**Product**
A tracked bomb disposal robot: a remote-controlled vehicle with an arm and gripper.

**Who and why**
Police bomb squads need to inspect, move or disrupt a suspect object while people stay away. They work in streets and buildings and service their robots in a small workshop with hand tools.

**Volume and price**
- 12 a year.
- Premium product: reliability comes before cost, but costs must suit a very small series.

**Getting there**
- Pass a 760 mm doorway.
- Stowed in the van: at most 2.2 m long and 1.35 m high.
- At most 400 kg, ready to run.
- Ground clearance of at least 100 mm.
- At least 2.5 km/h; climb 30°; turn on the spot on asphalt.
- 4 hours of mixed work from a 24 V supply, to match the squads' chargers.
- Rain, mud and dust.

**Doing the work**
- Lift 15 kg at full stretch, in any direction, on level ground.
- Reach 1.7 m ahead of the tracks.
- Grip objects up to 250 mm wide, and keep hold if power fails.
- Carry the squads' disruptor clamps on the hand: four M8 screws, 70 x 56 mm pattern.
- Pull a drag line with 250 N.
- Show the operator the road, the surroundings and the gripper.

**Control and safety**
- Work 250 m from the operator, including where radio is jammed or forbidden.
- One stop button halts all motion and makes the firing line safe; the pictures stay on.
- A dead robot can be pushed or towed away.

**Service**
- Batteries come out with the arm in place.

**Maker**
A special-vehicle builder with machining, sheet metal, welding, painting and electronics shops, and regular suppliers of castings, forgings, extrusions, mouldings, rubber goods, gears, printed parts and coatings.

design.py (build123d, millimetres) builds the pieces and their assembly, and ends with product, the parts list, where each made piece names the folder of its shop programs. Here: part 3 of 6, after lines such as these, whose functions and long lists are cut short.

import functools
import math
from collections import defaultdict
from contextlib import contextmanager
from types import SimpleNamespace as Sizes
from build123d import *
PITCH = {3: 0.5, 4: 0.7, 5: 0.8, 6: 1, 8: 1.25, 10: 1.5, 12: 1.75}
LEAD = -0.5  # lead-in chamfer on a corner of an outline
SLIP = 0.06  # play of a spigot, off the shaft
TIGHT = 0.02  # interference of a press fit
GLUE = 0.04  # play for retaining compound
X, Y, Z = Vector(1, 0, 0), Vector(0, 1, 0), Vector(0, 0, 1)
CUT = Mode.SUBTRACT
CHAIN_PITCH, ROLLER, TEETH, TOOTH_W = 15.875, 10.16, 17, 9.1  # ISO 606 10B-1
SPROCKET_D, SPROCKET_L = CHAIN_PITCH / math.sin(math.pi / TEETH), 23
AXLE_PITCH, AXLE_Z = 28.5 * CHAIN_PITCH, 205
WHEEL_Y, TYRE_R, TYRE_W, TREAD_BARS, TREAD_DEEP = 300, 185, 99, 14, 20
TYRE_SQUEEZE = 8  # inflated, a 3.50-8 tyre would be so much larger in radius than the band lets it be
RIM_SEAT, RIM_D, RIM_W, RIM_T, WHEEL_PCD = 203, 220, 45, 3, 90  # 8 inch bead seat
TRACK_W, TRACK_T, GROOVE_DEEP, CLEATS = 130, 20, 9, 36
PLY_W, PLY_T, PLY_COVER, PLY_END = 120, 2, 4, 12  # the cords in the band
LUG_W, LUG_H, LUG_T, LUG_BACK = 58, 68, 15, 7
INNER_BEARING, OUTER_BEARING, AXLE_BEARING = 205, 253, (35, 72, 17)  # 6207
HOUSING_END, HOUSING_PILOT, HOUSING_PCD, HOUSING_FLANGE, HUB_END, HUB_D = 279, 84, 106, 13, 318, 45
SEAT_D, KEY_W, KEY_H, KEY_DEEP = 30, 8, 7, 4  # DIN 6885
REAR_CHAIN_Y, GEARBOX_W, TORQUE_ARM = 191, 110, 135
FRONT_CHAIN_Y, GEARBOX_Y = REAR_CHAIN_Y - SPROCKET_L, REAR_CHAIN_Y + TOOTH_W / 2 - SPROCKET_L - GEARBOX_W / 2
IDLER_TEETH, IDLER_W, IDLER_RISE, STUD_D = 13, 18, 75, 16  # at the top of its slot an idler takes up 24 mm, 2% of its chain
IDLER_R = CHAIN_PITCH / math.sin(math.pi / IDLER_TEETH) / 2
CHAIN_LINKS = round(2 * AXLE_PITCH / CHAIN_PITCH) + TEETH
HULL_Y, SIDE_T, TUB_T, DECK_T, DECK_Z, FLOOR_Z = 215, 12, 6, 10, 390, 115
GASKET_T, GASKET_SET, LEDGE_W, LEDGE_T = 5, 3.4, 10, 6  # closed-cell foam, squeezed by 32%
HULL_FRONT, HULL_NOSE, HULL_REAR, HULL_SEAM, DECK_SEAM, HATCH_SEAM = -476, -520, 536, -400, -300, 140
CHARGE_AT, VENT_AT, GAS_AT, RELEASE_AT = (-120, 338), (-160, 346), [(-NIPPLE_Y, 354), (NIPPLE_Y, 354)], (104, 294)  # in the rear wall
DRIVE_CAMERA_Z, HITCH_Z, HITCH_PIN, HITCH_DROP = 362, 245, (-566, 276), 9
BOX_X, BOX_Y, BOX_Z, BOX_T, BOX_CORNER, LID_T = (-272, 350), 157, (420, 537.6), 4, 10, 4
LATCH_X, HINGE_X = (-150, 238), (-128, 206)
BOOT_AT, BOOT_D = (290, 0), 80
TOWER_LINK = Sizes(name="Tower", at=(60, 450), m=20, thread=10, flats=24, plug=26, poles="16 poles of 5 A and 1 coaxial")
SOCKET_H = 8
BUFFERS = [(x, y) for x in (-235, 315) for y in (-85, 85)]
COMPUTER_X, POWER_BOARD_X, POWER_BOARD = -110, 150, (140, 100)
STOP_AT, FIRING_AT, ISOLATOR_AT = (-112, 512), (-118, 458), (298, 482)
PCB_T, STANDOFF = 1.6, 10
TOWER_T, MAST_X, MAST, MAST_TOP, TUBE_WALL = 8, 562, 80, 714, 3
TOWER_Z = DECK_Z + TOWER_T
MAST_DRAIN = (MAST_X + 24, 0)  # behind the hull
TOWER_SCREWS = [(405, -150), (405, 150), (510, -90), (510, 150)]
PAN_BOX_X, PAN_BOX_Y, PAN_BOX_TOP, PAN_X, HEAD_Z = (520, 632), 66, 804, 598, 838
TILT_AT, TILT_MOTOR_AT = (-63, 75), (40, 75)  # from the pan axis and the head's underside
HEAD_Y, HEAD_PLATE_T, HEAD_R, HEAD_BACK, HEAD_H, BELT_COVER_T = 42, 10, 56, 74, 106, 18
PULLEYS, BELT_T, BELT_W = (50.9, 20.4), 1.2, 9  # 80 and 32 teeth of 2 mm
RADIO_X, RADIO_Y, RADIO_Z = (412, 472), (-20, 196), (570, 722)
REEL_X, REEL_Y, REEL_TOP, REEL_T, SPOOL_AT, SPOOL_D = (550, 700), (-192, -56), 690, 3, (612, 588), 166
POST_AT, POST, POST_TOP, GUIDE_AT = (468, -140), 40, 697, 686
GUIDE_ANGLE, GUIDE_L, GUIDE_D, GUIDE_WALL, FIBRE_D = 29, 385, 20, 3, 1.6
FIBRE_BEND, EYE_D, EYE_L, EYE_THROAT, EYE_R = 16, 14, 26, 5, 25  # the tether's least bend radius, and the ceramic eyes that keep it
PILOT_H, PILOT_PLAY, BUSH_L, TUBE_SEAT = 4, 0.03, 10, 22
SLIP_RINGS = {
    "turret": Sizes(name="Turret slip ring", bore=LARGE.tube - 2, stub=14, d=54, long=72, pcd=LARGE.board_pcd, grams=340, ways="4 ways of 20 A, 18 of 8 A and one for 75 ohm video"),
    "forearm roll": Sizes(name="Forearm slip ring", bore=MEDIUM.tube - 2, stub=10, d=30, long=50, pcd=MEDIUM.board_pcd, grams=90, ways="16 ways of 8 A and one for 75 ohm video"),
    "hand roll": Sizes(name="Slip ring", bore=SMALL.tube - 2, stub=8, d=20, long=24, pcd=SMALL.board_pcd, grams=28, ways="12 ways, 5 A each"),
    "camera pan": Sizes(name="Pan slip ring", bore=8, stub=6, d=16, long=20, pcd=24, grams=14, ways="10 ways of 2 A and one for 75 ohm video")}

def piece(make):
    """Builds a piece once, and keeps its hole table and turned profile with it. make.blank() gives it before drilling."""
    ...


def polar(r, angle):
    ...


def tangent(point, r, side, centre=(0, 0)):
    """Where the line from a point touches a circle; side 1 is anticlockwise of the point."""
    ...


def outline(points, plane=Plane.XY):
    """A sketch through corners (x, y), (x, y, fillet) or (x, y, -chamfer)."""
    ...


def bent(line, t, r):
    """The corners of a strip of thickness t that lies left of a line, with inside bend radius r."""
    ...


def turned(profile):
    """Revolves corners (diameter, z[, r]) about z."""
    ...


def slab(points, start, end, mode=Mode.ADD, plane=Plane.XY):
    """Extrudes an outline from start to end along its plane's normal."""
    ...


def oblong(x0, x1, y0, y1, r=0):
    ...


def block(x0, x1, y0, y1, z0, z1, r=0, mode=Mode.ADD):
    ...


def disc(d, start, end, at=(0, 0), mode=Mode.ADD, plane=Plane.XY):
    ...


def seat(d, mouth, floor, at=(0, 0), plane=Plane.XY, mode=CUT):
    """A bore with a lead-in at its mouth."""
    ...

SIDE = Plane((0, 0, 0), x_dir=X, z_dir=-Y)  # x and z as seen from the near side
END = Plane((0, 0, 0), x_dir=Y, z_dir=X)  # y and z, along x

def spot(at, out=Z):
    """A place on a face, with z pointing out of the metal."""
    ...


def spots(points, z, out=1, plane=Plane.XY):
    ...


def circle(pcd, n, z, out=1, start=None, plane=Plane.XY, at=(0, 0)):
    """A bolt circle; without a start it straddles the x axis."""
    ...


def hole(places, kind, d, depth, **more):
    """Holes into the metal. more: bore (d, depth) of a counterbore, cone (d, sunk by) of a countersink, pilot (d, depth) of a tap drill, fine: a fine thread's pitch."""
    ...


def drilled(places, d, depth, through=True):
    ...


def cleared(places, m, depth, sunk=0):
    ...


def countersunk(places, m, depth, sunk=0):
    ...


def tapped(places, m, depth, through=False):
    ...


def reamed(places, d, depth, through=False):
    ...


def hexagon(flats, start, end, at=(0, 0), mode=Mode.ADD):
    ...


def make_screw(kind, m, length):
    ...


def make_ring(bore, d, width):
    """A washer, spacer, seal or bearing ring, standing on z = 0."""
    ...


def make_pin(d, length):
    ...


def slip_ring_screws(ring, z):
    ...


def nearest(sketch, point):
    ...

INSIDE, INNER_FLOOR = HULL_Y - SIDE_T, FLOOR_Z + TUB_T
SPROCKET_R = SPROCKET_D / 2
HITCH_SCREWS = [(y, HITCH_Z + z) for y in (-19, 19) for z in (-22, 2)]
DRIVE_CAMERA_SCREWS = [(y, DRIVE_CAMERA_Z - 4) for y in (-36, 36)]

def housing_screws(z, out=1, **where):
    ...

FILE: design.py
@piece
def make_wall_fitting(m, thread, d, high):
    """A socket with its cap, a vent or a pull knob; the wall's face is z = 0."""
    with BuildPart() as fitting:
        turned([(0, -thread), (m, -thread), (m, 0), (d, 0), (d, high, 2), (0, high)])
    return fitting.part


@piece
def make_drive_camera():
    with BuildPart() as camera:
        slab(oblong(-52, 52, DRIVE_CAMERA_Z - 30, DRIVE_CAMERA_Z + 32, 8), HULL_FRONT - 42, HULL_FRONT, plane=END)
        for y, z, d in [(0, 0, 30)] + [(y, z, 16) for y in (-34, 34) for z in (-12, 14)]:  # lens and lamps
            disc(d, HULL_FRONT - 42, HULL_FRONT - 39, (y, DRIVE_CAMERA_Z + z), CUT, END)
        tapped(spots(DRIVE_CAMERA_SCREWS, HULL_FRONT, 1, END), 6, 13)
    return camera.part


HITCH_BOLTS, TONGUE = [(0, 0), (26, 0)], 10
HITCH = Pos(HITCH_PIN[0], 0, HITCH_PIN[1]) * Rot(0, -HITCH_DROP, 0)


@piece
def make_hitch_lug():
    x, z = HITCH_PIN
    bolts = [(p.X, p.Z) for p in ((HITCH * Pos(u, 0, v)).position for u, v in HITCH_BOLTS)]
    with BuildPart() as lug:
        slab([(HULL_NOSE, HITCH_Z - 34), (HULL_NOSE, z + 24, 8), (x - 30, z + 34, 26), (x - 30, z - 22, 20), (HULL_NOSE - 30, HITCH_Z - 34, 10)], -28, 28, plane=SIDE)
        block(x - 40, HULL_NOSE - 4, -TONGUE - 0.1, TONGUE + 0.1, HITCH_Z - 40, z + 40, mode=CUT)
        tapped(spots(HITCH_SCREWS, HULL_NOSE, 1, END), 8, 16)
        cleared(spots(bolts, 28, 1, SIDE), 8, 28 - TONGUE, 8.5)
        tapped(spots(bolts, -28, -1, SIDE), 8, 28 - TONGUE, through=True)
    return lug.part


HITCH_BLOCK, HITCH_BAR_D, HOOK_X = (-120, -52), 24, 96


@piece
def make_hitch_block():
    with BuildPart() as tongue:
        block(HITCH_BLOCK[1], 35, -TONGUE, TONGUE, -15, 15)
        block(*HITCH_BLOCK, -20, 20, -15, 15)
        seat(HITCH_BAR_D - 4, HITCH_BLOCK[0], HITCH_BLOCK[0] + 26, plane=END)
        cleared(spots(HITCH_BOLTS, TONGUE, 1, SIDE), 8, 2 * TONGUE)
        reamed([spot((HITCH_BLOCK[0] + 13, 0, 15))], 6, 30, through=True)
    return tongue.part


@piece
def make_hitch_bar():
    with BuildPart() as bar:
        turned([(0, -25), (HITCH_BAR_D - 4 - SLIP, -25, -1), (HITCH_BAR_D - 4 - SLIP, 0), (HITCH_BAR_D, 0), (HITCH_BAR_D, HOOK_X + 8, 8), (0, HOOK_X + 8)])
        reamed([spot((HITCH_BAR_D / 2, 0, -13), X)], 6, HITCH_BAR_D, through=True)
        drilled([spot((-HITCH_BAR_D / 2, 0, HOOK_X - 8), -X)], 8.1, 18, through=False)
    return bar.part


HOOK = (22, 12, 40)  # first leg, bend radius, second leg


@piece
def make_hitch_hook():
    """For a drag line of up to 250 N."""
    leg, r, back = HOOK
    with BuildPart() as hook:
        with BuildLine(Plane.XZ) as path:
            FilletPolyline((0, 0), (-leg - r, 0), (-leg - r, -r - back), radius=r)
        with BuildSketch(Plane.YZ):
            Circle(4)
        sweep(path=path.line)
    return hook.part


# ================================================================ axles: z is the distance from the robot's middle plane
@piece
def make_axle_housing():
    race, wide, flange = AXLE_BEARING[1] - TIGHT, AXLE_BEARING[2], HULL_Y + HOUSING_FLANGE  # N7
    with BuildPart() as housing:
        turned([(race, INNER_BEARING, LEAD), (HOUSING_PILOT, INNER_BEARING, -1), (HOUSING_PILOT, HULL_Y), (125, HULL_Y, LEAD), (125, flange, -1), (88, flange, 1), (88, HOUSING_END, -1),
                (race, HOUSING_END, LEAD), (race, OUTER_BEARING), (race - 8, OUTER_BEARING), (race - 8, INNER_BEARING + wide), (race, INNER_BEARING + wide)])
        cleared(housing_screws(flange), 8, flange - HULL_Y)
    return housing.part


HUB_START = OUTER_BEARING + AXLE_BEARING[2]
# the shoulder that the sprockets stand against, and the length of what sits on the inner end
AXLE_SEATS = {"front": (FRONT_CHAIN_Y + TOOTH_W / 2, SPROCKET_L), "middle": (REAR_CHAIN_Y + TOOTH_W / 2, SPROCKET_L + TOOTH_W), "rear": (REAR_CHAIN_Y + TOOTH_W / 2, SPROCKET_L + GEARBOX_W)}
HUB_KEY = (HUB_START + 23, 40, "A")


def inner_key(which):
    """Middle, length and form of the key under the sprockets."""
    shoulder = AXLE_SEATS[which][0]
    length = {"front": 20, "middle": 28, "rear": 100}[which]
    return shoulder - 1 - length / 2, length, "AB" if which == "front" else "A"


@piece
def make_bearing_spacer():
    """Takes the hub screw's pull between the inner rings, so that the balls don't."""
    bore, long = AXLE_BEARING[0] + 0.2, OUTER_BEARING - INNER_BEARING - AXLE_BEARING[2]
    with BuildPart() as spacer:
        turned([(bore, 0, LEAD), (43, 0, LEAD), (43, long, LEAD), (bore, long, LEAD)])
    return spacer.part


@piece
def make_axle(which):
    (shoulder, long), fit = AXLE_SEATS[which], SEAT_D - 0.03
    end = shoulder - long + 1
    with BuildPart() as axle:
        turned([(0, end), (fit, end, -1), (fit, shoulder), (43, shoulder, LEAD), (43, INNER_BEARING, LEAD), (AXLE_BEARING[0] + 0.01, INNER_BEARING),
                (AXLE_BEARING[0] + 0.01, HUB_START, -1), (fit, HUB_START), (fit, HUB_END - 1, -1), (0, HUB_END - 1)])
        for middle, length, form in (HUB_KEY, inner_key(which)):  # for form AB the keyway runs out at the end
            slab(oblong(-KEY_W / 2, KEY_W / 2, middle - length / 2 - KEY_W * (form == "AB"), middle + length / 2, KEY_W / 2), SEAT_D / 2 - KEY_DEEP, SEAT_D, CUT, END)
        tapped([spot((0, 0, HUB_END - 1))], 10, 22)
        tapped([spot((0, 0, end), -Z)], 8, 16)
    return axle.part


KEYWAY_TO = SEAT_D / 2 + KEY_H - KEY_DEEP + 0.3


def keyway(start, end):
    block(0, KEYWAY_TO, -KEY_W / 2 - 0.02, KEY_W / 2 + 0.02, start, end, mode=CUT)


@piece
def make_hub():
    face = WHEEL_Y - RIM_T
    with BuildPart() as hub:
        turned([(SEAT_D, HUB_START, LEAD), (HUB_D, HUB_START, -1), (HUB_D, face - 14, 1), (112, face - 14, -1), (112, face, -1), (HUB_D, face), (HUB_D, HUB_END, -1), (SEAT_D, HUB_END, LEAD)])
        keyway(HUB_START, HUB_END)
        tapped(circle(WHEEL_PCD, 4, face), 10, 14, through=True)
    return hub.part


RIM_BEND = 4
RIM_LINE = [(HUB_D / 2 + 0.3, 0), (70, 0), (88, 17), (RIM_SEAT / 2, 21), (RIM_SEAT / 2, RIM_W - 7), (RIM_D / 2 + 1, RIM_W - 2)]
RIM_CONE = Vector(RIM_LINE[2][0] - RIM_LINE[1][0], 0, RIM_LINE[2][1])
VALVE_OUT = RIM_CONE.cross(Y).normalized()
VALVE = Rot(0, 0, 90) * spot(X * RIM_LINE[1][0] + RIM_CONE / 2 + VALVE_OUT * RIM_T, VALVE_OUT)


@piece
def make_rim_half():
    """z = 0 on the wheel's middle plane."""
    with BuildPart() as rim:
        turned([(2 * r, *rest) for r, *rest in bent(RIM_LINE, RIM_T, RIM_BEND)])
        cleared(circle(WHEEL_PCD, 4, RIM_T), 10, RIM_T)
        drilled([VALVE * Pos(0, 0, 0.3)], 8.5, RIM_T + 0.5)  # rim tape covers it in the inner half
    return rim.part


@piece
def make_valve():
    with BuildPart() as valve:
        turned([(0, -RIM_T - 2), (8.5, -RIM_T - 2), (8.5, 4), (6, 12), (8, 12), (8, 22, 1), (0, 22)])
    return valve.part

@piece
def make_tyre():
    bead, half = RIM_W - 7, TYRE_W / 2
    side = [(RIM_SEAT, bead - 3.5), (RIM_SEAT + 4, bead - 0.2), (RIM_D + 3, RIM_W - 2.4), (280, half + 1.5, 60), (2 * (TYRE_R + TYRE_SQUEEZE - TREAD_DEEP), half - 5, 14)]
    with BuildPart() as bar:
        slab([(-13, 0), (5, -4), (34, half - 1), (14, half - 1)], TYRE_R - 40, TYRE_R + TYRE_SQUEEZE + 2, plane=END)
        disc(2 * (TYRE_R + TYRE_SQUEEZE), -half, half, mode=Mode.INTERSECT)
    with BuildPart() as tyre:
        turned([(d, -z, *r) for d, z, *r in side] + side[::-1])
        with PolarLocations(0, TREAD_BARS):
            add(bar.part)
        with PolarLocations(0, TREAD_BARS, start_angle=180 / TREAD_BARS):
            add(mirror(bar.part, Plane.XY, mode=Mode.PRIVATE))
    return tyre.part


def along_loop(half, r, count, phase=0.0):
    """Places at even steps round two half circles at x = -half and half, each with x along the loop and y outward."""
    run, arc, places = 2 * half, math.pi * r, []
    for k in range(count):
        s = (k + phase) * 2 * (run + arc) / count
        turn, s = divmod(s, run + arc)
        place = Pos(s - half, r) if s < run else Pos(half, 0) * Rot(0, 0, -math.degrees((s - run) / r)) * Pos(0, r)
        places.append(Rot(0, 0, 180 * turn) * place)
    return places


@piece
def make_cord_ply():
    """Its two ends are clamped at the former's flange for winding, and trimmed flush with the band's inboard edge after the cure."""
    with BuildPart() as ply:
        with BuildSketch():
            SlotCenterToCenter(2 * AXLE_PITCH, 2 * (TYRE_R + PLY_COVER + PLY_T))
            SlotCenterToCenter(2 * AXLE_PITCH, 2 * (TYRE_R + PLY_COVER), mode=CUT)
        extrude(amount=PLY_W / 2, both=True)
        with Locations(*[(0, side * (TYRE_R + PLY_COVER + PLY_T / 2), -TRACK_W / 4) for side in (-1, 1)]):
            Box(PLY_END, PLY_T, TRACK_W / 2)
    return ply.part


@piece
def make_track_band():
    """Built up on a steel former, whose girth sets its length: the inner rubber, the cord ply wound taut over that, then the tread."""
    ply = make_cord_ply()
    with BuildPart() as band:
        with BuildSketch():
            SlotCenterToCenter(2 * AXLE_PITCH, 2 * (TYRE_R + TRACK_T))
            SlotCenterToCenter(2 * AXLE_PITCH, 2 * TYRE_R, mode=CUT)
            with Locations(*along_loop(AXLE_PITCH, TYRE_R, CLEATS, 0.7)):
                Polygon((-4, TRACK_T - GROOVE_DEEP), (4, TRACK_T - GROOVE_DEEP), (10, TRACK_T + 1), (-10, TRACK_T + 1), align=None, mode=CUT)
        extrude(amount=TRACK_W / 2, both=True)
        add(ply, mode=CUT)
    return band.part


@piece
def make_guide_strip():
    """One row of guide lugs, of hard rubber (90 Shore A), on a back that is vulcanised into the band. The tyre's shoulder bears at their roots."""
    half = LUG_W / 2
    lug = outline([(-half, -5), (-half, -38, 30), (-12, -LUG_H, 7), (12, -LUG_H, 7), (half, -38, 30), (half, -5)])
    with BuildPart() as strip:
        with BuildSketch():
            SlotCenterToCenter(2 * AXLE_PITCH, 2 * TYRE_R)
            SlotCenterToCenter(2 * AXLE_PITCH, 2 * (TYRE_R - LUG_BACK), mode=CUT)
            with Locations(*along_loop(AXLE_PITCH, TYRE_R, CLEATS, 0.2)):
                add(lug)
        extrude(amount=LUG_T / 2, both=True)
    return strip.part


def sprocket_teeth(r, teeth, z, start=0):
    with BuildSketch(Plane.XY.offset(z), mode=Mode.PRIVATE) as rim:
        Circle(r + 3.5)
        with PolarLocations(r, teeth, start_angle=start):
            Circle(ROLLER / 2 + 0.3, mode=CUT)
            Polygon((-2, -5), (6, -8), (6, 8), (-2, 5), align=None, mode=CUT)
    extrude(rim.sketch, amount=TOOTH_W, dir=Z)


@piece
def make_sprocket(rows):
    """z = 0 on the toothed face; the hub lies behind it, and a second row of teeth behind the hub."""
    long = SPROCKET_L + (rows - 1) * TOOTH_W
    with BuildPart() as sprocket:
        disc(58, -SPROCKET_L, -TOOTH_W)
        for k in range(rows):
            sprocket_teeth(SPROCKET_R, TEETH, -TOOTH_W - k * SPROCKET_L, 90 if rows > 1 else -90)
        disc(SEAT_D, -long, 0, mode=CUT)
        keyway(-long, 0)
    return sprocket.part


@piece
def make_chain():
    with BuildPart() as chain:
        for z in (-9.8, 4.85):
            with BuildSketch(Plane.XY.offset(z)):
                SlotCenterToCenter(AXLE_PITCH, SPROCKET_D + 14.7)
                SlotCenterToCenter(AXLE_PITCH, SPROCKET_D - 14.7, mode=CUT)
            extrude(amount=4.95)
        with Locations(*along_loop(AXLE_PITCH / 2, SPROCKET_R, CHAIN_LINKS)):
            Cylinder(ROLLER / 2, 9.7)
    return chain.part


@piece
def make_idler():
    with BuildPart() as idler:
        sprocket_teeth(IDLER_R, IDLER_TEETH, -TOOTH_W / 2)
        disc(40, -6, 6)
        disc(24, -IDLER_W / 2, IDLER_W / 2)
        disc(STUD_D, -IDLER_W / 2, IDLER_W / 2, mode=CUT)
    return idler.part


@piece
def make_stud():
    """Carries an idler, or the rubber bush of a torque arm. A screw from outside draws it against the hull's side."""
    head, end = -IDLER_W / 2, IDLER_W / 2 + 2
    with BuildPart() as stud:
        turned([(0, head - 3), (23, head - 3, LEAD), (23, head), (STUD_D - PILOT_PLAY, head), (STUD_D - PILOT_PLAY, end, LEAD), (0, end)])
        for side in (-1, 1):  # spanner flats
            block(-12, 12, *sorted((side * 9.5, side * 12)), head - 3, head, mode=CUT)
        tapped([spot((0, 0, end))], 10, end - head + 3, through=True)
    return stud.part


@piece
def make_stud_spacer():
    long = INSIDE - FRONT_CHAIN_Y - IDLER_W / 2
    with BuildPart() as spacer:
        turned([(STUD_D + 0.1, 0, -0.3), (36, 0, LEAD), (36, long, LEAD), (STUD_D + 0.1, long, -0.3)])
    return spacer.part


SLIDE_T = 3


@piece
def make_slot_cover():
    """Moves with an idler's screw, and keeps the slot shut."""
    with BuildPart() as strip:
        block(-IDLER_RISE - 14, IDLER_RISE + 14, -15, 15, 0, SLIDE_T, 6)
        cleared([spot((0, 0, SLIDE_T))], 10, SLIDE_T)
    return strip.part


@piece
def make_torque_arm():
    """Comes bolted to either face of the gear motor; x points up."""
    face, eye = GEARBOX_Y + GEARBOX_W / 2 - 1, (TORQUE_ARM, 0)
    inner, outer = FRONT_CHAIN_Y - IDLER_W / 2, FRONT_CHAIN_Y + IDLER_W / 2
    with BuildPart() as arm:
        slab([(-56, -56, 30), (56, -56, 30), (TORQUE_ARM, -20), (TORQUE_ARM, 20), (56, 56, 30), (-56, 56, 30)], face, outer - 1)
        disc(64, face, outer, mode=CUT)
        disc(44, inner + 1, outer - 1, eye)
        disc(24, inner, outer, eye)
        disc(STUD_D, inner, outer, eye, CUT)
    return arm.part


RELEASE_X = -274  # the lever on the brake, from the axle


@piece
def make_gear_motor(moving):
    """About the rear axle, with z along it and -y down. It hangs on the axle, and its torque arm keeps it from turning."""
    half = GEARBOX_W / 2
    with BuildPart() as motor:
        if moving:
            disc(48, -half, half)
            disc(58, -20, 20)
            disc(SEAT_D, -half, half, mode=CUT)
            keyway(-half, half)
        else:
            slab([(-72, -72, 10), (36, -72, 10), (68, -40, 10), (68, 70, 30), (-72, 70, 10)], -half + 1, half - 1)
            disc(48.2, -half, half, mode=CUT)
            disc(58.2, -20.1, 20.1, mode=CUT)
            for d, x in ((112, -254), (96, -296), (50, -312)):  # motor, brake, encoder
                disc(d, x, -72, plane=END)
            block(RELEASE_X - 6, RELEASE_X, 40, RELEASE_AT[1] - AXLE_Z + 6, -20, 20)
    return motor.part


# ================================================================ deck box: built in the robot's own coordinates
BOX_FLOOR, LID_Z = BOX_Z[0] + BOX_T, BOX_Z[1] + GASKET_SET
LATCH_SCREWS = lambda x: [(x + dx, 484) for dx in (-17, 17)]
KEEPER_SCREWS = lambda x: [(x + dx, -BOX_Y + 14) for dx in (-14, 14)]
HINGE_WALL = lambda x: [(x + dx, BOX_Z[1] - 18) for dx in (-16, 16)]
HINGE_LID = lambda x: [(x + dx, BOX_Y - 16) for dx in (-16, 16)]
COMPUTER_SCREWS = [(COMPUTER_X + x, y) for x in (-108, 108) for y in (-60, 60)]
POWER_BOARD_HOLES = [(x * (POWER_BOARD[0] / 2 - 5), y * (POWER_BOARD[1] / 2 - 5)) for x in (-1, 1) for y in (-1, 1)]
POWER_BOARD_POSTS = [(POWER_BOARD_X + x, y) for x, y in POWER_BOARD_HOLES]
ISOLATOR_SCREWS = [(ISOLATOR_AT[0], ISOLATOR_AT[1] + z) for z in (-28, 28)]


@piece
def make_box_wall(side):
    """Half of the wall: one long side and half of each end."""
    x0, x1 = BOX_X[::-side]
    with BuildPart() as wall:
        slab(bent([(x0, 0), (x0, side * BOX_Y), (x1, side * BOX_Y), (x1, 0)], BOX_T, BOX_CORNER), *BOX_Z)
        if side < 0:
            tapped(spots([p for x in LATCH_X for p in LATCH_SCREWS(x)] + ISOLATOR_SCREWS, BOX_Y, 1, SIDE), 4, BOX_T, through=True)
            drilled(spots([ISOLATOR_AT], BOX_Y, 1, SIDE), 20, BOX_T)
            drilled(spots([STOP_AT, FIRING_AT], BOX_X[1], 1, END), 22.3, BOX_T)
        else:
            tapped(spots([p for x in HINGE_X for p in HINGE_WALL(x)], -BOX_Y, -1, SIDE), 4, BOX_T, through=True)
            drilled(spots([TOWER_LINK.at], BOX_X[1], 1, END), TOWER_LINK.m + 0.3, BOX_T)
    return wall.part


@piece
def make_box_floor():
    with BuildPart() as floor:
        block(BOX_X[0] + BOX_T, BOX_X[1] - BOX_T, -BOX_Y + BOX_T, BOX_Y - BOX_T, BOX_Z[0], BOX_FLOOR, BOX_CORNER)
        drilled(spots([BOOT_AT], BOX_FLOOR), BOOT_D, BOX_T)
        cleared(spots(BUFFERS, BOX_FLOOR), 8, BOX_T)
        cleared(spots(POWER_BOARD_POSTS, BOX_FLOOR), 3, BOX_T)
        tapped(spots(COMPUTER_SCREWS, BOX_FLOOR), 4, BOX_T, through=True)
    return floor.part


@piece
def make_box_lid():
    with BuildPart() as lid:
        block(BOX_X[0] - 2, BOX_X[1] + 2, -BOX_Y - 2, BOX_Y + 2, LID_Z, LID_Z + LID_T, BOX_CORNER + BOX_T + 2)
        tapped(spots([p for x in LATCH_X for p in KEEPER_SCREWS(x)] + [p for x in HINGE_X for p in HINGE_LID(x)], LID_Z + LID_T), 4, LID_T, through=True)
    return lid.part


@piece
def make_lid_gasket():
    with BuildPart() as gasket:
        block(BOX_X[0] - 1, BOX_X[1] + 1, -BOX_Y - 1, BOX_Y + 1, 0, GASKET_T, BOX_CORNER + BOX_T + 1)
        block(BOX_X[0] + 7, BOX_X[1] - 7, -BOX_Y + 7, BOX_Y - 7, 0, GASKET_T, BOX_CORNER - 4, CUT)
    return gasket.part


FITTING_T = 2
LID_TOP = LID_Z + LID_T


LATCH_PIN, HINGE_PIN = (-BOX_Y - 5.6, 469), (BOX_Y + 9, LID_TOP)


@piece
def make_latch(moving):
    """A rotary draw latch on the near wall, at x = 0: its base, or the blade that swings out."""
    y = BOX_Y
    with BuildPart() as latch:
        if moving:
            slab(oblong(-11, 11, LATCH_PIN[1], 532), y + FITTING_T + 0.2, y + 9, plane=SIDE)
            disc(6.8, -11, 11, LATCH_PIN, plane=END)
            disc(4.1, -11, 11, LATCH_PIN, CUT, END)
            disc(20, y + 9, y + 13, (0, 498), plane=SIDE)
            slab([(-8, 496), (-21, 506, 5), (-14, 520, 5), (14, 520, 5), (21, 506, 5), (8, 496)], y + 13, y + 15, plane=SIDE)  # wing
            slab(oblong(-11, 11, 526, LID_TOP + 8), y + 9, y + 11, plane=SIDE)
            slab(oblong(-11, 11, LID_TOP + 6, LID_TOP + 8), y - 2, y + 9, plane=SIDE)  # hook
        else:
            slab([(-16, 458, 4), (16, 458, 4), (25, 480, 6), (20, 508, 4), (-20, 508, 4), (-25, 480, 6)], y, y + FITTING_T, plane=SIDE)
            for side in (-1, 1):
                slab(oblong(*sorted((side * 11.1, side * 13)), 463, 475), y + FITTING_T, y + 9, plane=SIDE)
            disc(4, -11.1, 11.1, LATCH_PIN, plane=END)
            cleared(spots(LATCH_SCREWS(0), y + FITTING_T, 1, SIDE), 4, FITTING_T)
    return latch.part


@piece
def make_keeper():
    with BuildPart() as keeper:
        block(-22, 22, -BOX_Y - 4, -BOX_Y + 22, LID_TOP, LID_TOP + FITTING_T, 3)
        block(-13, 13, -BOX_Y - 4, -BOX_Y + 2, LID_TOP + FITTING_T, LID_TOP + 6)
        cleared(spots(KEEPER_SCREWS(0), LID_TOP + FITTING_T), 4, FITTING_T)
    return keeper.part


@piece
def make_hinge(moving):
    """The leaf on the lid, or that on the far wall."""
    (y, z), top = HINGE_PIN, BOX_Z[1]
    with BuildPart() as leaf:
        if moving:
            block(-25, 25, BOX_Y - 24, BOX_Y + 2, z, z + FITTING_T)
            block(-12, 12, BOX_Y, y, z, z + FITTING_T)
            disc(12, -12, 12, HINGE_PIN, plane=END)
            disc(5.1, -12, 12, HINGE_PIN, CUT, END)
            cleared(spots(HINGE_LID(0), z + FITTING_T), 4, FITTING_T)
        else:
            block(-25, 25, BOX_Y, BOX_Y + FITTING_T, top - 26, top - 4)
            for ends in ((-25, -12.1), (12.1, 25)):
                slab([(BOX_Y + 1, top - 12), (y + 3, z - 3), (y - 2, z), (BOX_Y + 1, top - 5)], *ends, plane=END)
                disc(12, *ends, HINGE_PIN, plane=END)
            disc(5, -12.1, 12.1, HINGE_PIN, plane=END)
            cleared(spots(HINGE_WALL(0), -BOX_Y - FITTING_T, -1, SIDE), 4, FITTING_T)
    return leaf.part


@piece
def make_buffer():
    high = BOX_Z[0] - DECK_Z
    with BuildPart() as buffer:
        turned([(0, -20), (8, -20), (8, 0), (30, 0), (30, high), (0, high)])
        tapped([spot((0, 0, high))], 8, 8)
    return buffer.part


@piece
def make_boot():
    """Sits in the box's floor, and stands on the deck round its two sockets."""
    high = BOX_Z[0] - DECK_Z
    with BuildPart() as boot:
        turned([(BOOT_D - 6, 0), (BOOT_D + 10, 0), (BOOT_D + 10, high), (BOOT_D, high), (BOOT_D, high + BOX_T), (BOOT_D - 6, high + BOX_T)])
    return boot.part


@piece
def make_panel_connector(link, plug):
    """The socket, or the plug in it; the panel's face is z = 0."""
    nose, top = link.m - 6, SOCKET_H + link.plug
    with BuildPart() as half:
        if plug:
            turned([(0, 0), (nose, 0), (nose, SOCKET_H), (link.m + 2, SOCKET_H), (link.m + 2, top - 8), (link.m - 6, top), (0, top)])
        else:
            turned([(0, -link.thread), (link.m, -link.thread), (link.m, 0), (link.m + 6, 0), (link.m + 6, SOCKET_H, -1), (nose, SOCKET_H), (nose, 0), (0, 0)])
    return half.part


@piece
def make_computer():
    with BuildPart() as computer:
        block(COMPUTER_X - 116, COMPUTER_X + 116, -75, 75, 0, 3, 4)
        block(COMPUTER_X - 100, COMPUTER_X + 100, -75, 75, 3, 56, 3)
        for k in range(-4, 5):
            block(COMPUTER_X - 100, COMPUTER_X + 100, 16 * k - 2, 16 * k + 2, 56, 66)
        cleared(spots(COMPUTER_SCREWS, 3), 4, 3)
    return computer.part


@piece
def make_power_board():
    with BuildPart() as board:
        block(-POWER_BOARD[0] / 2, POWER_BOARD[0] / 2, -POWER_BOARD[1] / 2, POWER_BOARD[1] / 2, 0, PCB_T)
        drilled(spots(POWER_BOARD_HOLES, PCB_T), 3.2, PCB_T)
    return board.part


@piece
def make_stop_button():
    """For a 22.3 mm panel hole; the panel's face is z = 0."""
    with BuildPart() as button:
        turned([(0, -44), (21, -44), (21, -13), (22, -13), (22, 0), (29.5, 0), (29.5, 9), (16, 9), (16, 13), (30, 13), (30, 24, 6), (0, 24)])
    return button.part


@piece
def make_firing_switch():
    """For a 22.3 mm panel hole, with its key in; the panel's face is z = 0."""
    with BuildPart() as switch:
        turned([(0, -44), (21, -44), (21, -13), (22, -13), (22, 0), (28, 0), (28, 8, 1), (18, 8), (18, 14), (0, 14)])
        block(-1.5, 1.5, -9, 9, 14, 30, 1)
    return switch.part


@piece
def make_panel_nut(m, flats):
    with BuildPart() as nut:
        hexagon(flats, 0, 5)
        disc(m, 0, 5, mode=CUT)
    return nut.part


@piece
def make_isolator():
    x, z = ISOLATOR_AT
    with BuildPart() as switch:
        slab(oblong(x - 19, x + 19, z - 36, z + 36, 6), BOX_Y, BOX_Y + 5, plane=SIDE)
        slab(oblong(x - 15, x + 15, z - 20, z + 20, 5), BOX_Y + 5, BOX_Y + 16, plane=SIDE)
        slab(oblong(x - 3, x + 3, z - 15, z + 15, 2), BOX_Y + 16, BOX_Y + 28, plane=SIDE)
        disc(19.6, BOX_Y - 36, BOX_Y, ISOLATOR_AT, plane=SIDE)
        cleared(spots(ISOLATOR_SCREWS, BOX_Y + 5, 1, SIDE), 4, 5)
    return switch.part


# ================================================================ tower
REEL_MID = sum(REEL_Y) / 2
REEL_SCREWS = [(x, DECK_Z + TOWER_T / 2) for x in (574, 672)]
WINDER_X, WINDER_BAR, WINDER_SCREWS = (493, 546), (504, 680), [(520, REEL_Y[0] + 16), (520, REEL_Y[0] + 42)]
RADIO_MID, RADIO_POST, RADIO_POST_Y = sum(RADIO_X) / 2, 50, 12
RADIO_SCREWS = [(RADIO_MID, y) for y in (70, 170)]
PAN_SCREWS = [(x, y) for x in (PAN_BOX_X[0] + 6, PAN_BOX_X[1] - 6) for y in (-49, 49)]
SHELF_T, TUBE_PORT, MAST_PORT_Y = 6, 450, 24


@piece
def make_tower_base():
    x0, y0, x1 = 390, REEL_Y[0] + REEL_T, REEL_X[1] - REEL_T - 4
    with BuildPart() as base:
        slab([(x0, y0 + 13, 8), (WINDER_X[0] - 16, y0 + 13, 6), (WINDER_X[0] - 4, y0, 6), (x1, y0, 4), (x1, REEL_Y[1] + 6, 4), (MAST_X + 52, REEL_Y[1] + 6, 10), (MAST_X + 52, 52, 10), (HULL_REAR - 8, 170, 10), (x0, 170, 8)], 0, TOWER_T)
        cleared(spots(TOWER_SCREWS, TOWER_T), 8, TOWER_T)
        drilled(spots([MAST_DRAIN], TOWER_T), 8, TOWER_T)
        countersunk(spots(WINDER_SCREWS, 0, -1), 5, TOWER_T)
        tapped([spot((x, y0, z - DECK_Z), -Y) for x, z in REEL_SCREWS], 4, 10)
    return base.part


def upright(wide, deep, top):
    """Box tube standing on the tower's base, z = 0 at its foot."""
    block(-wide / 2, wide / 2, -deep / 2, deep / 2, 0, top - TOWER_Z, TUBE_WALL + 1)
    block(-wide / 2 + TUBE_WALL, wide / 2 - TUBE_WALL, -deep / 2 + TUBE_WALL, deep / 2 - TUBE_WALL, 0, top - TOWER_Z, 1, CUT)


@piece
def make_mast():
    with BuildPart() as mast:
        upright(MAST, MAST, MAST_TOP - SHELF_T)
        drilled([spot((-MAST / 2, MAST_PORT_Y, TUBE_PORT - TOWER_Z), -X)], 16, TUBE_WALL)
    return mast.part


@piece
def make_grommet():
    with BuildPart() as grommet:
        turned([(12, 2, 1), (21, 2, 1), (21, 0), (16, 0), (16, -TUBE_WALL - 3, 1), (12, -TUBE_WALL - 3, 0.5)])
    return grommet.part


@piece
def make_mast_cap():
    with BuildPart() as cap:
        block(*PAN_BOX_X, -PAN_BOX_Y, PAN_BOX_Y, 0, SHELF_T, 4)
        drilled([spot((MAST_X + 10, 0, SHELF_T))], 40, SHELF_T)
        cleared(spots(PAN_SCREWS, SHELF_T), 5, SHELF_T)
    return cap.part


@piece
def make_radio_post():
    with BuildPart() as post:
        upright(RADIO_POST, RADIO_POST, RADIO_Z[0] - SHELF_T)
        drilled([spot((0, RADIO_POST / 2, 30), Y)], 5, TUBE_WALL)  # vent
    return post.part


@piece
def make_radio_shelf():
    with BuildPart() as shelf:
        block(*RADIO_X, *RADIO_Y, 0, SHELF_T, 8)
        cleared(spots(RADIO_SCREWS, SHELF_T), 6, SHELF_T)
        drilled([spot((RADIO_MID, 110, SHELF_T))], 16, SHELF_T)
    return shelf.part


@piece
def make_guide_post():
    with BuildPart() as post:
        upright(POST, POST, POST_TOP)
        drilled([spot((0, POST / 2, 30), Y)], 5, TUBE_WALL)  # vent
    return post.part


ARM_T, SWIVEL_H = 15, 51
GUIDE_ROOT = Vector(GUIDE_AT, POST_AT[1], POST_TOP + ARM_T + 27)


@piece
def make_guide_arm():
    """Cranked, so that the fibre rises beside it."""
    x, end = POST_AT[0], GUIDE_AT + 16
    with BuildPart() as arm:
        slab([(x - 21, -21, 4), (x + 24, -21, 10), (x + 44, -40, 10), (end - 30, -40, 10), (end, -12, 10), (end, 12, 8), (end - 34, 12, 8), (end - 52, -20, 12), (x + 76, -20, 12), (x + 30, 21, 10), (x - 21, 21, 4)], 0, ARM_T)
        cleared([spot((GUIDE_AT, 0, ARM_T))], 8, ARM_T)
    return arm.part


GUIDE_WAY = Vector(*polar(1, GUIDE_ANGLE)[:1], 0, polar(1, GUIDE_ANGLE)[1])
WINDER_EYE = Plane(GUIDE_ROOT - GUIDE_WAY * 128, x_dir=Y, z_dir=(polar(1, 50)[0], 0, polar(1, 50)[1]))  # on the guide rod's axis, leaning toward the spool
CARRIAGE_HALF, CARRIAGE_Y = 8, (REEL_Y[0] + 26, REEL_Y[1] - 26)


def eye_bore():
    """Corners (diameter, z[, r]) of a bore that flares to both ends."""
    flare = math.asin(EYE_L / 2 / EYE_R)
    mouth = EYE_THROAT + 2 * EYE_R * (1 - math.cos(flare))
    return [(mouth, EYE_L / 2), (EYE_THROAT - 2 * EYE_R * (1 / math.cos(flare) - 1), 0, EYE_R), (mouth, -EYE_L / 2)]


@piece
def make_fibre_eye():
    with BuildPart() as eye:
        turned([*eye_bore(), (EYE_D - 0.1, -EYE_L / 2), (EYE_D - 0.1, EYE_L / 2)])
    return eye.part


@piece
def make_guide_swivel():
    """Its screw clamps it on the arm, pointing backward."""
    middle = Vector(0, 0, 27)
    with BuildPart() as swivel:
        turned([(0, 0), (58, 0, 12), (58, SWIVEL_H, 20), (0, SWIVEL_H)])
        tapped([spot((0, 0, 0), -Z)], 8, 13)
        hole([spot(middle + GUIDE_WAY * 34, GUIDE_WAY)], "ream", GUIDE_D + 0.03, 30, pilot=(19.5, 30.1))
        with Locations(spot(middle + GUIDE_WAY, -GUIDE_WAY)):  # the drill's point
            Cone(9.75, 0, 6, mode=CUT)
        drilled([spot(middle + GUIDE_WAY * 4, GUIDE_WAY)], EYE_D, 42)
    return swivel.part


@piece
def make_guide_rod():
    with BuildPart() as rod:
        turned([(GUIDE_D - 2 * GUIDE_WALL, 0), (GUIDE_D, 0), (GUIDE_D, GUIDE_L), (GUIDE_D - 2 * GUIDE_WALL, GUIDE_L)])
    return rod.part


@piece
def make_guide_tip():
    """Its mouth flares at the fibre's least bend radius."""
    with BuildPart() as tip:
        turned([(GUIDE_D + 0.1, -18, LEAD), (44, -18, 11), (44, 18, 1.9), (8, 18, FIBRE_BEND), (8, 0), (GUIDE_D + 0.1, 0)])
    return tip.part


@piece
def make_reel_cheek(side):
    """The reel's side plate. The far one (1) is welded on; the near one (-1) comes off, and wraps round the back."""
    (x0, x1), y, t = REEL_X, REEL_Y[side > 0], REEL_T
    with BuildPart() as plate:
        if side < 0:
            slab(bent([(x0, y), (x1, y), (x1, REEL_Y[1])], t, 2 * t), DECK_Z - 6, REEL_TOP)
            cleared(spots(REEL_SCREWS, -y, 1, SIDE), 4, t)
        else:
            block(x0, x1 - 10, y - t, y, TOWER_Z, REEL_TOP)
        slab([(x0, 592), (668, 642, 4), (674, REEL_TOP), (x0, REEL_TOP)], *sorted((-y, -y + side * t)), CUT, SIDE)
        cleared(spots([SPOOL_AT], -y, -side, SIDE), 8, t)
    return plate.part


SPOOL_HALF = (REEL_Y[1] - REEL_Y[0]) / 2 - REEL_T


@piece
def make_spool(part):
    """A fibre reel with its motor and rotary joint in the hub."""
    half = SPOOL_HALF - 26
    with BuildPart() as spool:
        if part == "axle":
            turned([(0, -SPOOL_HALF), (40, -SPOOL_HALF), (40, -half - 0.5), (30, -half - 0.5), (30, half + 0.5), (40, half + 0.5), (40, SPOOL_HALF), (0, SPOOL_HALF)])
            tapped([spot((0, 0, side * SPOOL_HALF), Z * side) for side in (-1, 1)], 8, 16)
        elif part == "drum":
            turned([(30.1, -half), (SPOOL_D, -half), (SPOOL_D, 3 - half), (90, 3 - half), (90, half - 3), (SPOOL_D, half - 3), (SPOOL_D, half), (30.1, half)])
        else:
            turned([(90, 3 - half), (152, 3 - half), (152, half - 3), (90, half - 3)])
    return spool.part


WINDER_SCREW = (WINDER_BAR[0], WINDER_BAR[1] - 18)


@piece
def make_level_winder():
    (x0, x1), y, (start, end) = WINDER_X, REEL_Y[0], CARRIAGE_Y
    with BuildPart() as winder:
        block(x0, x1, y + 4, y + 54, TOWER_Z, 466, 4)
        block(x0, x0 + 22, y + 4, start, 466, 692, 2)
        disc(23, 466, 548, (x1 - 14, y + 16))
        disc(16, 548, 556, (x1 - 14, y + 16))
        for d, at in ((14, WINDER_BAR), (8, WINDER_SCREW)):
            disc(d, -end, -start, at, plane=SIDE)
        block(x0, x0 + 22, end, end + 6, 654, 692, 2)
        tapped(spots(WINDER_SCREWS, TOWER_Z, -1), 5, 12)
    return winder.part


@piece
def make_winder_carriage():
    """Leads the fibre to and fro over the spool, through a ceramic eye."""
    eye, (x, _, z), x0 = Location(WINDER_EYE) * make_fibre_eye(), WINDER_EYE.origin, WINDER_X[0]
    with BuildPart() as carriage:
        slab(oblong(x0, x0 + 22, 654, 691, 3), -POST_AT[1] - CARRIAGE_HALF, -POST_AT[1] + CARRIAGE_HALF, plane=SIDE)
        slab(oblong(x0 + 22, x, z, z + 10), -POST_AT[1] - 4, -POST_AT[1] + 4, plane=SIDE)
        disc(EYE_D - 1, -EYE_L, EYE_L, mode=CUT, plane=WINDER_EYE)
        add(eye)
        for d, at in ((14.1, WINDER_BAR), (8.1, WINDER_SCREW)):
            disc(d, -POST_AT[1] - CARRIAGE_HALF, -POST_AT[1] + CARRIAGE_HALF, at, CUT, SIDE)
    return carriage.part


@piece
def make_reel_bumper():
    with BuildPart() as bumper:
        slab(oblong(-8, 8, -11, 11, 3), 0, 16, plane=END)
    return bumper.part


ANTENNAS = [(RADIO_MID - 4, -46), (RADIO_MID - 8, 176)]  # the first stands 45 degrees off the zoom camera's axis


@piece
def make_radio():
    x, y = ANTENNAS[0]
    with BuildPart() as radio:
        block(*RADIO_X, *RADIO_Y, *RADIO_Z, 9)
        block(x - 11, x + 11, y - 11, RADIO_Y[0] + 12, RADIO_Z[1] - 24, RADIO_Z[1], 10)  # angled socket
        slab(oblong(RADIO_Y[0] + 34, RADIO_Y[1] - 10, 622, RADIO_Z[1] - 12, 8), RADIO_X[0] - 5, RADIO_X[0], plane=END)
        tapped(spots(RADIO_SCREWS, RADIO_Z[0], -1), 6, 13)
        tapped(spots(ANTENNAS, RADIO_Z[1]), 10, 11)
    return radio.part


AMPLIFIER_H = 88


@piece
def make_amplifier():
    with BuildPart() as amplifier:
        turned([(0, -8), (10, -8), (10, 0), (20, 0), (20, 8), (0, 8)])
        block(-22, 22, -18, 18, 8, AMPLIFIER_H - 8, 4)
        for x in (-12, 0, 12):  # cooling ribs
            block(x - 2, x + 2, -20, 20, 12, AMPLIFIER_H - 24)
        block(-25, 25, -20, 20, AMPLIFIER_H - 8, AMPLIFIER_H, 4)
        tapped([spot((0, 0, AMPLIFIER_H))], 10, 11)
    return amplifier.part


@piece
def make_antenna(length):
    with BuildPart() as whip:
        turned([(0, -8), (10, -8), (10, 0), (17, 0), (17, 22), (13, 30), (11, length, 4), (0, length)])
    return whip.part


@piece
def make_folding_antenna():
    """Screwed into the head's back, and folded half way up; x points up."""
    lean = Plane((0, 0, 14), z_dir=(1, 0, 1))
    with BuildPart() as whip:
        turned([(0, -7), (8, -7), (8, 0), (26, 0), (26, 22, 6), (0, 22)])
        for d, start, end in ((27, 8, 76), (22, 76, 140), (25, 140, 150), (18, 150, 160), (21, 160, 220)):
            disc(d, start, end, plane=lean)
        slab(oblong(-21, 0, -8, 8, 3), 26, 66, plane=Plane(lean.origin, x_dir=(1, 0, -1), z_dir=lean.z_dir))  # the knuckle's catch
        disc(1.5, PIN_RING[0] + 10, PIN_RING[0] + LANYARD_L, PIN_RING[1:], plane=END)
        with Locations(PIN_RING):
            Torus(10, 1, rotation=(90, 0, 0))
        disc(5, PIN_RING[0] - 76, PIN_RING[0] - 8.5, PIN_RING[1:], plane=END)
    return whip.part


# ================================================================ pan-tilt camera
PAN_ROOF, PAN_PCD, NECK_PCD_SMALL, SERVO_PCD = 13, 52, 24, 30
PAN_SEAL, PAN_SERVO_L = (32, 42, 7), 48  # DIN 3760
ZOOM_LEAD, TILT_LEAD, HEAD_PORT = (4, -1.8), (3, 2.2), (0, 47)  # diameter and x of the leads in the head's gland, and their way through the far plate
PAN_VENT = (-42, 66)


@piece
def make_pan_box():
    (x0, x1), y, high = PAN_BOX_X, PAN_BOX_Y, PAN_BOX_TOP - MAST_TOP
    with BuildPart() as box:
        block(x0, x1, -y, y, 0, high, 4)
        block(x0 + 4, x1 - 4, -y + 14, y - 14, 0, high - PAN_ROOF, 24, CUT)
        disc(37, 0, high, (PAN_X, 0), CUT)
        seat(PAN_SEAL[1], high, high - PAN_SEAL[2], (PAN_X, 0))  # the seal lies flush, and leaves no hollow for water
        countersunk(circle(PAN_PCD, 4, high, at=(PAN_X, 0)), 3, PAN_ROOF)
        tapped(spots(PAN_SCREWS, 0, -1), 5, 13)
        tapped(spots([PAN_VENT], x1, 1, END), 8, 13, through=True)
    return box.part


@piece
def make_pan_servo(moving):
    """z = 0 on its mounting face"""
    ring, shaft, back = SLIP_RINGS["camera pan"], PAN_SEAL[0], -PAN_SERVO_L
    with BuildPart() as servo:
        if moving:
            turned([(ring.bore, back + 0.6), (14, back + 0.6), (14, -8), (shaft, -8), (shaft, PAN_ROOF + 1, LEAD), (ring.bore, PAN_ROOF + 1)])
            tapped(circle(NECK_PCD_SMALL, 4, PAN_ROOF + 1), 4, 9)
        else:
            turned([(14.2, back), (58, back, -1), (58, 0), (36.9, 0), (36.9, 4), (shaft + 0.2, 4), (shaft + 0.2, -8.2), (14.2, -8.2)])
            tapped(circle(PAN_PCD, 4, 0) + slip_ring_screws(ring, back), 3, 9)
    return servo.part


NECK_H, HEAD_FOOT = HEAD_Z - PAN_BOX_TOP - 1, 16


@piece
def make_camera_neck():
    with BuildPart() as neck:
        turned([(10, 0, LEAD), (50, 0, LEAD), (50, NECK_H, LEAD), (10, NECK_H, LEAD)])
        cleared(circle(NECK_PCD_SMALL, 4, NECK_H), 4, NECK_H)
    return neck.part


HEAD_PLATE_SCREWS = [(HEAD_BACK - 7, z) for z in range(14, HEAD_H, 28)] + [(26, 12)]
HEAD_ANTENNA, PIN_RING, LANYARD_L = Location(Plane((HEAD_BACK, -18, HEAD_H - 10), x_dir=Z, z_dir=X)), (-11, 0, 118), 105
TILT_TO = Vector(TILT_MOTOR_AT[0] - TILT_AT[0], 0)
BELT_COVER_SCREWS = ([(TILT_AT[0] + x, TILT_AT[1] + y) for x, y in (polar(37, 80 + 40 * k) for k in range(6))] + [(TILT_MOTOR_AT[0] + x, TILT_MOTOR_AT[1] + y) for x, y in (polar(19, a) for a in (-80, 0, 80))]
                     + [(TILT_AT[0] + x, TILT_AT[1] + side * y) for x, y in ((40, 30.5), (73, 24.5)) for side in (-1, 1)])
CAMERA_BEARING = (20, 32, 7)  # 6804


@piece
def make_head_body():
    """About the pan axis, z = 0 on the neck."""
    with BuildPart() as body:
        slab([(-25, 0, 4), (HEAD_BACK, 0, 4), (HEAD_BACK, HEAD_H, 4), (17, HEAD_H, 4), (17, HEAD_FOOT), (-25, HEAD_FOOT, 4)], -HEAD_Y, HEAD_Y, plane=SIDE)
        for side in (-1, 1):
            tapped(spots(HEAD_PLATE_SCREWS, side * HEAD_Y, side, SIDE), 4, 11)
        drilled(spots([TILT_MOTOR_AT], HEAD_Y, 1, SIDE), 39, 2 * HEAD_Y)
        countersunk(circle(NECK_PCD_SMALL, 4, HEAD_FOOT), 4, HEAD_FOOT)
        hole([spot((0, 0, HEAD_FOOT))], "tap", 12, HEAD_FOOT, through=True, fine=1.5)  # for a cable gland
        tapped([HEAD_ANTENNA], 8, 9)
    return body.part

@piece
def make_head_plate(near):
    """In x and z of the head; its own z = 0 is the face toward the near side."""
    t, (_, race, wide) = HEAD_PLATE_T, CAMERA_BEARING
    inner = -t if near else 0
    with BuildPart() as plate:
        with BuildSketch() as shape:
            with Locations(TILT_AT):
                Circle(HEAD_R)
            Polygon(TILT_AT, tangent((20, 0), HEAD_R, -1, TILT_AT), (20, 0), (HEAD_BACK, 0), (HEAD_BACK, HEAD_H), tangent((HEAD_BACK, HEAD_H), HEAD_R, 1, TILT_AT), align=None)
            fillet([nearest(shape, (HEAD_BACK, 0)), nearest(shape, (HEAD_BACK, HEAD_H))], 4)
        extrude(amount=-t)
        seat(race + GLUE, inner, inner + (wide if near else -wide), TILT_AT)
        disc(race - 4, -t, 0, TILT_AT, CUT)
        outer = (0, 1) if near else (-t, -1)
        countersunk(spots(HEAD_PLATE_SCREWS, *outer), 4, t)
        if near:
            drilled(spots([TILT_MOTOR_AT], *outer), 14, t)
            countersunk(circle(SERVO_PCD, 4, 0, at=TILT_MOTOR_AT), 3, t)
            tapped(spots(BELT_COVER_SCREWS, 0), 3, 7)
        else:
            tapped(spots([TILT_MOTOR_AT], *outer), 10, t, through=True)  # for a cable gland
            drilled(spots([HEAD_PORT], *outer), 10, t)
    return plate.part


def teardrop(big, small):
    lean = math.degrees(math.acos((big - small) / TILT_TO.length))
    touch = lambda centre, r, side: (centre[0] + polar(r, side * lean)[0], centre[1] + polar(r, side * lean)[1])
    with BuildSketch(mode=Mode.PRIVATE) as drop:
        for centre, r in ((TILT_AT, big), (TILT_MOTOR_AT, small)):
            with Locations(centre):
                Circle(r)
        Polygon(touch(TILT_AT, big, -1), touch(TILT_MOTOR_AT, small, -1), touch(TILT_MOTOR_AT, small, 1), touch(TILT_AT, big, 1), align=None)
    return drop.sketch


@piece
def make_belt_cover():
    with BuildPart() as cover:
        extrude(teardrop(44, 24), amount=BELT_COVER_T, dir=Z)
        extrude(teardrop(30, 14), amount=BELT_COVER_T - 3, dir=Z, mode=CUT)
        cleared(spots(BELT_COVER_SCREWS, BELT_COVER_T), 3, BELT_COVER_T, 3)
    return cover.part


PULLEY_Z = (1.5, BELT_W + 5.5)


@piece
def make_belt():
    with BuildPart() as belt:
        extrude(teardrop(*(d / 2 + BELT_T for d in PULLEYS)), amount=BELT_W, dir=Z)
        extrude(teardrop(*(d / 2 for d in PULLEYS)), amount=BELT_W, dir=Z, mode=CUT)
    return belt.part


@piece
def make_pulley(d, bore):
    """Teeth left off"""
    low, high = PULLEY_Z
    with BuildPart() as pulley:
        turned([(bore, low), (d + 4, low), (d + 4, low + 1.5), (d, low + 1.5), (d, high - 1.5), (d + 4, high - 1.5), (d + 4, high), (bore, high)])
        block(0.42 * bore, 0.55 * bore, -0.4 * bore, 0.4 * bore, low, high)  # D-bore
    return pulley.part


@piece
def make_tilt_servo(moving):
    """z = 0 on its mounting face"""
    with BuildPart() as servo:
        if moving:
            turned([(0, -8), (6, -8), (6, HEAD_PLATE_T + PULLEY_Z[1]), (0, HEAD_PLATE_T + PULLEY_Z[1])])
            block(0.42 * 6, 6, -3, 3, HEAD_PLATE_T + PULLEY_Z[0], HEAD_PLATE_T + PULLEY_Z[1], mode=CUT)
        else:
            turned([(0, -70), (37, -70, -1), (37, 0), (13.9, 0), (13.9, 3), (6.1, 3), (6.1, -8.2), (0, -8.2)])
            tapped(circle(SERVO_PCD, 4, 0), 3, 8)
    return servo.part


@piece
def make_zoom_camera():
    """A camera drum on two trunnions; +z is the near side, the lens looks along -x."""
    half, bore = HEAD_Y - 1, CAMERA_BEARING[0]
    reach = HEAD_Y + HEAD_PLATE_T
    with BuildPart() as camera:
        turned([(8, -reach), (bore, -reach), (bore, -HEAD_Y), (23, -HEAD_Y), (23, -half), (100, -half, 5), (100, half, 5), (23, half), (23, HEAD_Y), (bore, HEAD_Y), (bore, reach + PULLEY_Z[1]), (0, reach + PULLEY_Z[1]), (0, -20), (8, -20)])
        block(0.42 * bore, bore, -bore, bore, reach + PULLEY_Z[0], reach + PULLEY_Z[1], mode=CUT)
        disc(50, -52, -30, plane=END)
        disc(38, -52, -49, mode=CUT, plane=END)
    return camera.part


# ================================================================ putting it together
SHAPES, PIECES, PLACES, BODIES = {}, {}, defaultdict(list), defaultdict(list, hull=[])
JOINS, JOINTS, COUPLES, LOOPS, DRIVES, CABLES, STEPS = [], [], [], [], [], [], [[]]
HERE, OUT_OF_HULL = Location(), Z * 300
BRIGHT, OLIVE, DRAB, BLACK, DARK = "aluminium", "#464a32 paint", "#24261e paint", "#1c1e22 paint", "#33373a paint"
ALLOY, SHEET, HARD_ALLOY = "aluminium 6061-T6", "aluminium 5052-H32", "aluminium 7075-T6"
RUBBER, FOAM = "rubber EPDM", "foam"  # closed-cell EPDM
STANDARDS = {"Cap": "ISO4762", "Button": "ISO7380", "Flat": "ISO10642", "Hex": "ISO4017"}


def numbers(vector):
    return [round(v, 4) for v in vector]


def towards(frame, way):
    return (frame * Pos(Vector(way))).position - frame.position


def made(name, shape, material=ALLOY, finish=BRIGHT):
    SHAPES[name] = shape
    PIECES[name] = {"folder": name.lower().replace(" ", "_"), "material": material, "finish": finish}
    return name


def bought(name, shape, sold_as, grams=None, finish="steel", material="steel", studs=()):
    """studs: its male threads, as (d, pitch, from z, to z)."""
    SHAPES[name], PIECES[name] = shape, {"bought": sold_as}
    if grams:
        PIECES[name].update(finish=finish, material=material, grams=grams)
        threads = [{"male": False, "d": h.d, "pitch": PITCH[h.d], "from": numbers(h.at), "to": numbers(h.at - h.out * h.depth)} for h in shape.holes if h.kind == "tap"]
        threads += [{"male": True, "d": d, "pitch": pitch, "from": [0, 0, a], "to": [0, 0, b]} for d, pitch, a, b in studs]
        if threads:
            PIECES[name]["threads"] = threads
    return name


def place(name, body, where):
    PLACES[name].append(where)
    copy = f"{name}-{len(PLACES[name])}"
    BODIES[body].append(copy)
    return copy


def step(copies, way=None, travel=0, then=None, **how):
    """then: a second move, out of a hollow."""
    if then:
        how["path"] = [numbers(Vector(way) * travel), numbers(then)]
    elif way:
        how.update({"from": numbers(way), "travel": travel})
    STEPS[-1].append({"put": copies, **how})


def put(name, body, where=HERE, way=None, travel=60, **how):
    """One copy, and its step of the order; way is where it comes from, in its own coordinates."""
    copy = place(name, body, where)
    step([copy], way and towards(where, way), travel, **how)
    return copy


def put_all(name, body, places, way, travel, then=None):
    """Several copies; those that come from the same side share a step."""
    sides, copies = defaultdict(list), []
    for where in places:
        copies.append(place(name, body, where))
        sides[tuple(numbers(towards(where, way)))].append(copies[-1])
    for side, some in sides.items():
        step(some, side, travel, then)
    return copies


def screws(kind, m, length, body, frame, places, sunk=0, then=None, clear=0):
    name = bought(f"{kind} screw M{m}x{length}", make_screw(kind, m, length), f"{STANDARDS[kind]} M{m}x{length}")
    PIECES[name]["finish"] = "zinc steel"
    return put_all(name, body, [frame * where * Pos(0, 0, -sunk) for where in places], Z, length + 2 + max(sunk, 0) + clear, then)


def pins(d, length, body, places, travel=None):
    return put_all(bought(f"Dowel {d}x{length}", make_pin(d, length), f"ISO2338 {d}x{length}"), body, places, Z, travel or length + 2)


def join(kind, first, *others):
    JOINS.extend([first, other, kind] for other in others)


def bearing(sold_as, sizes, grams, inner_body, outer_body, where, way, travel):
    """Both rings, in one step."""
    bore, d, wide = sizes
    parting, name = bore + (d - bore) / 3, f"Bearing {bore}x{d}"
    inner = place(bought(name + " inner", make_ring(bore, parting, wide), sold_as, round(0.35 * grams)), inner_body, where)
    outer = place(bought(name + " outer", make_ring(parting + 0.1, d, wide), sold_as, round(0.65 * grams)), outer_body, where)
    step([inner, outer], way and towards(where, way), travel)
    return inner, outer


def seal(bore, d, wide, body, where, way, housing):
    name = bought(f"Lip seal {bore}x{d}", make_ring(bore, d, wide), f"rotary shaft seal {bore} x {d} x {wide}, type AS, NBR", round(0.0012 * (d * d - bore * bore) * wide), "black rubber", "rubber NBR")
    join("press", put(name, body, where, way, wide + 20), housing)


@contextmanager
def group(name, way=None, travel=0, **how):
    """What is built on the bench, and then put in as one."""
    STEPS.append([])
    yield
    steps = STEPS.pop()
    STEPS[-1].append({"group": name, "steps": steps})
    step(["@" + name], way, travel, **how)


def hinge(name, on, moves, frame, span=None, axis=Z, **more):
    JOINTS.append({"name": name, "type": "hinge", "on": on, "moves": moves, "at": numbers(frame.position), "axis": numbers(towards(frame, axis)), **({"range": list(span)} if span else {}), **more})


def panel_nut(name, m, flats):
    nut = bought(name + " nut", make_panel_nut(m, flats), f"panel nut M{m} x 1.5", 4, "grey plastic", "PA6")
    PIECES[nut]["threads"] = [{"male": False, "d": m, "pitch": 1.5, "from": [0, 0, 0], "to": [0, 0, 5]}]
    return nut
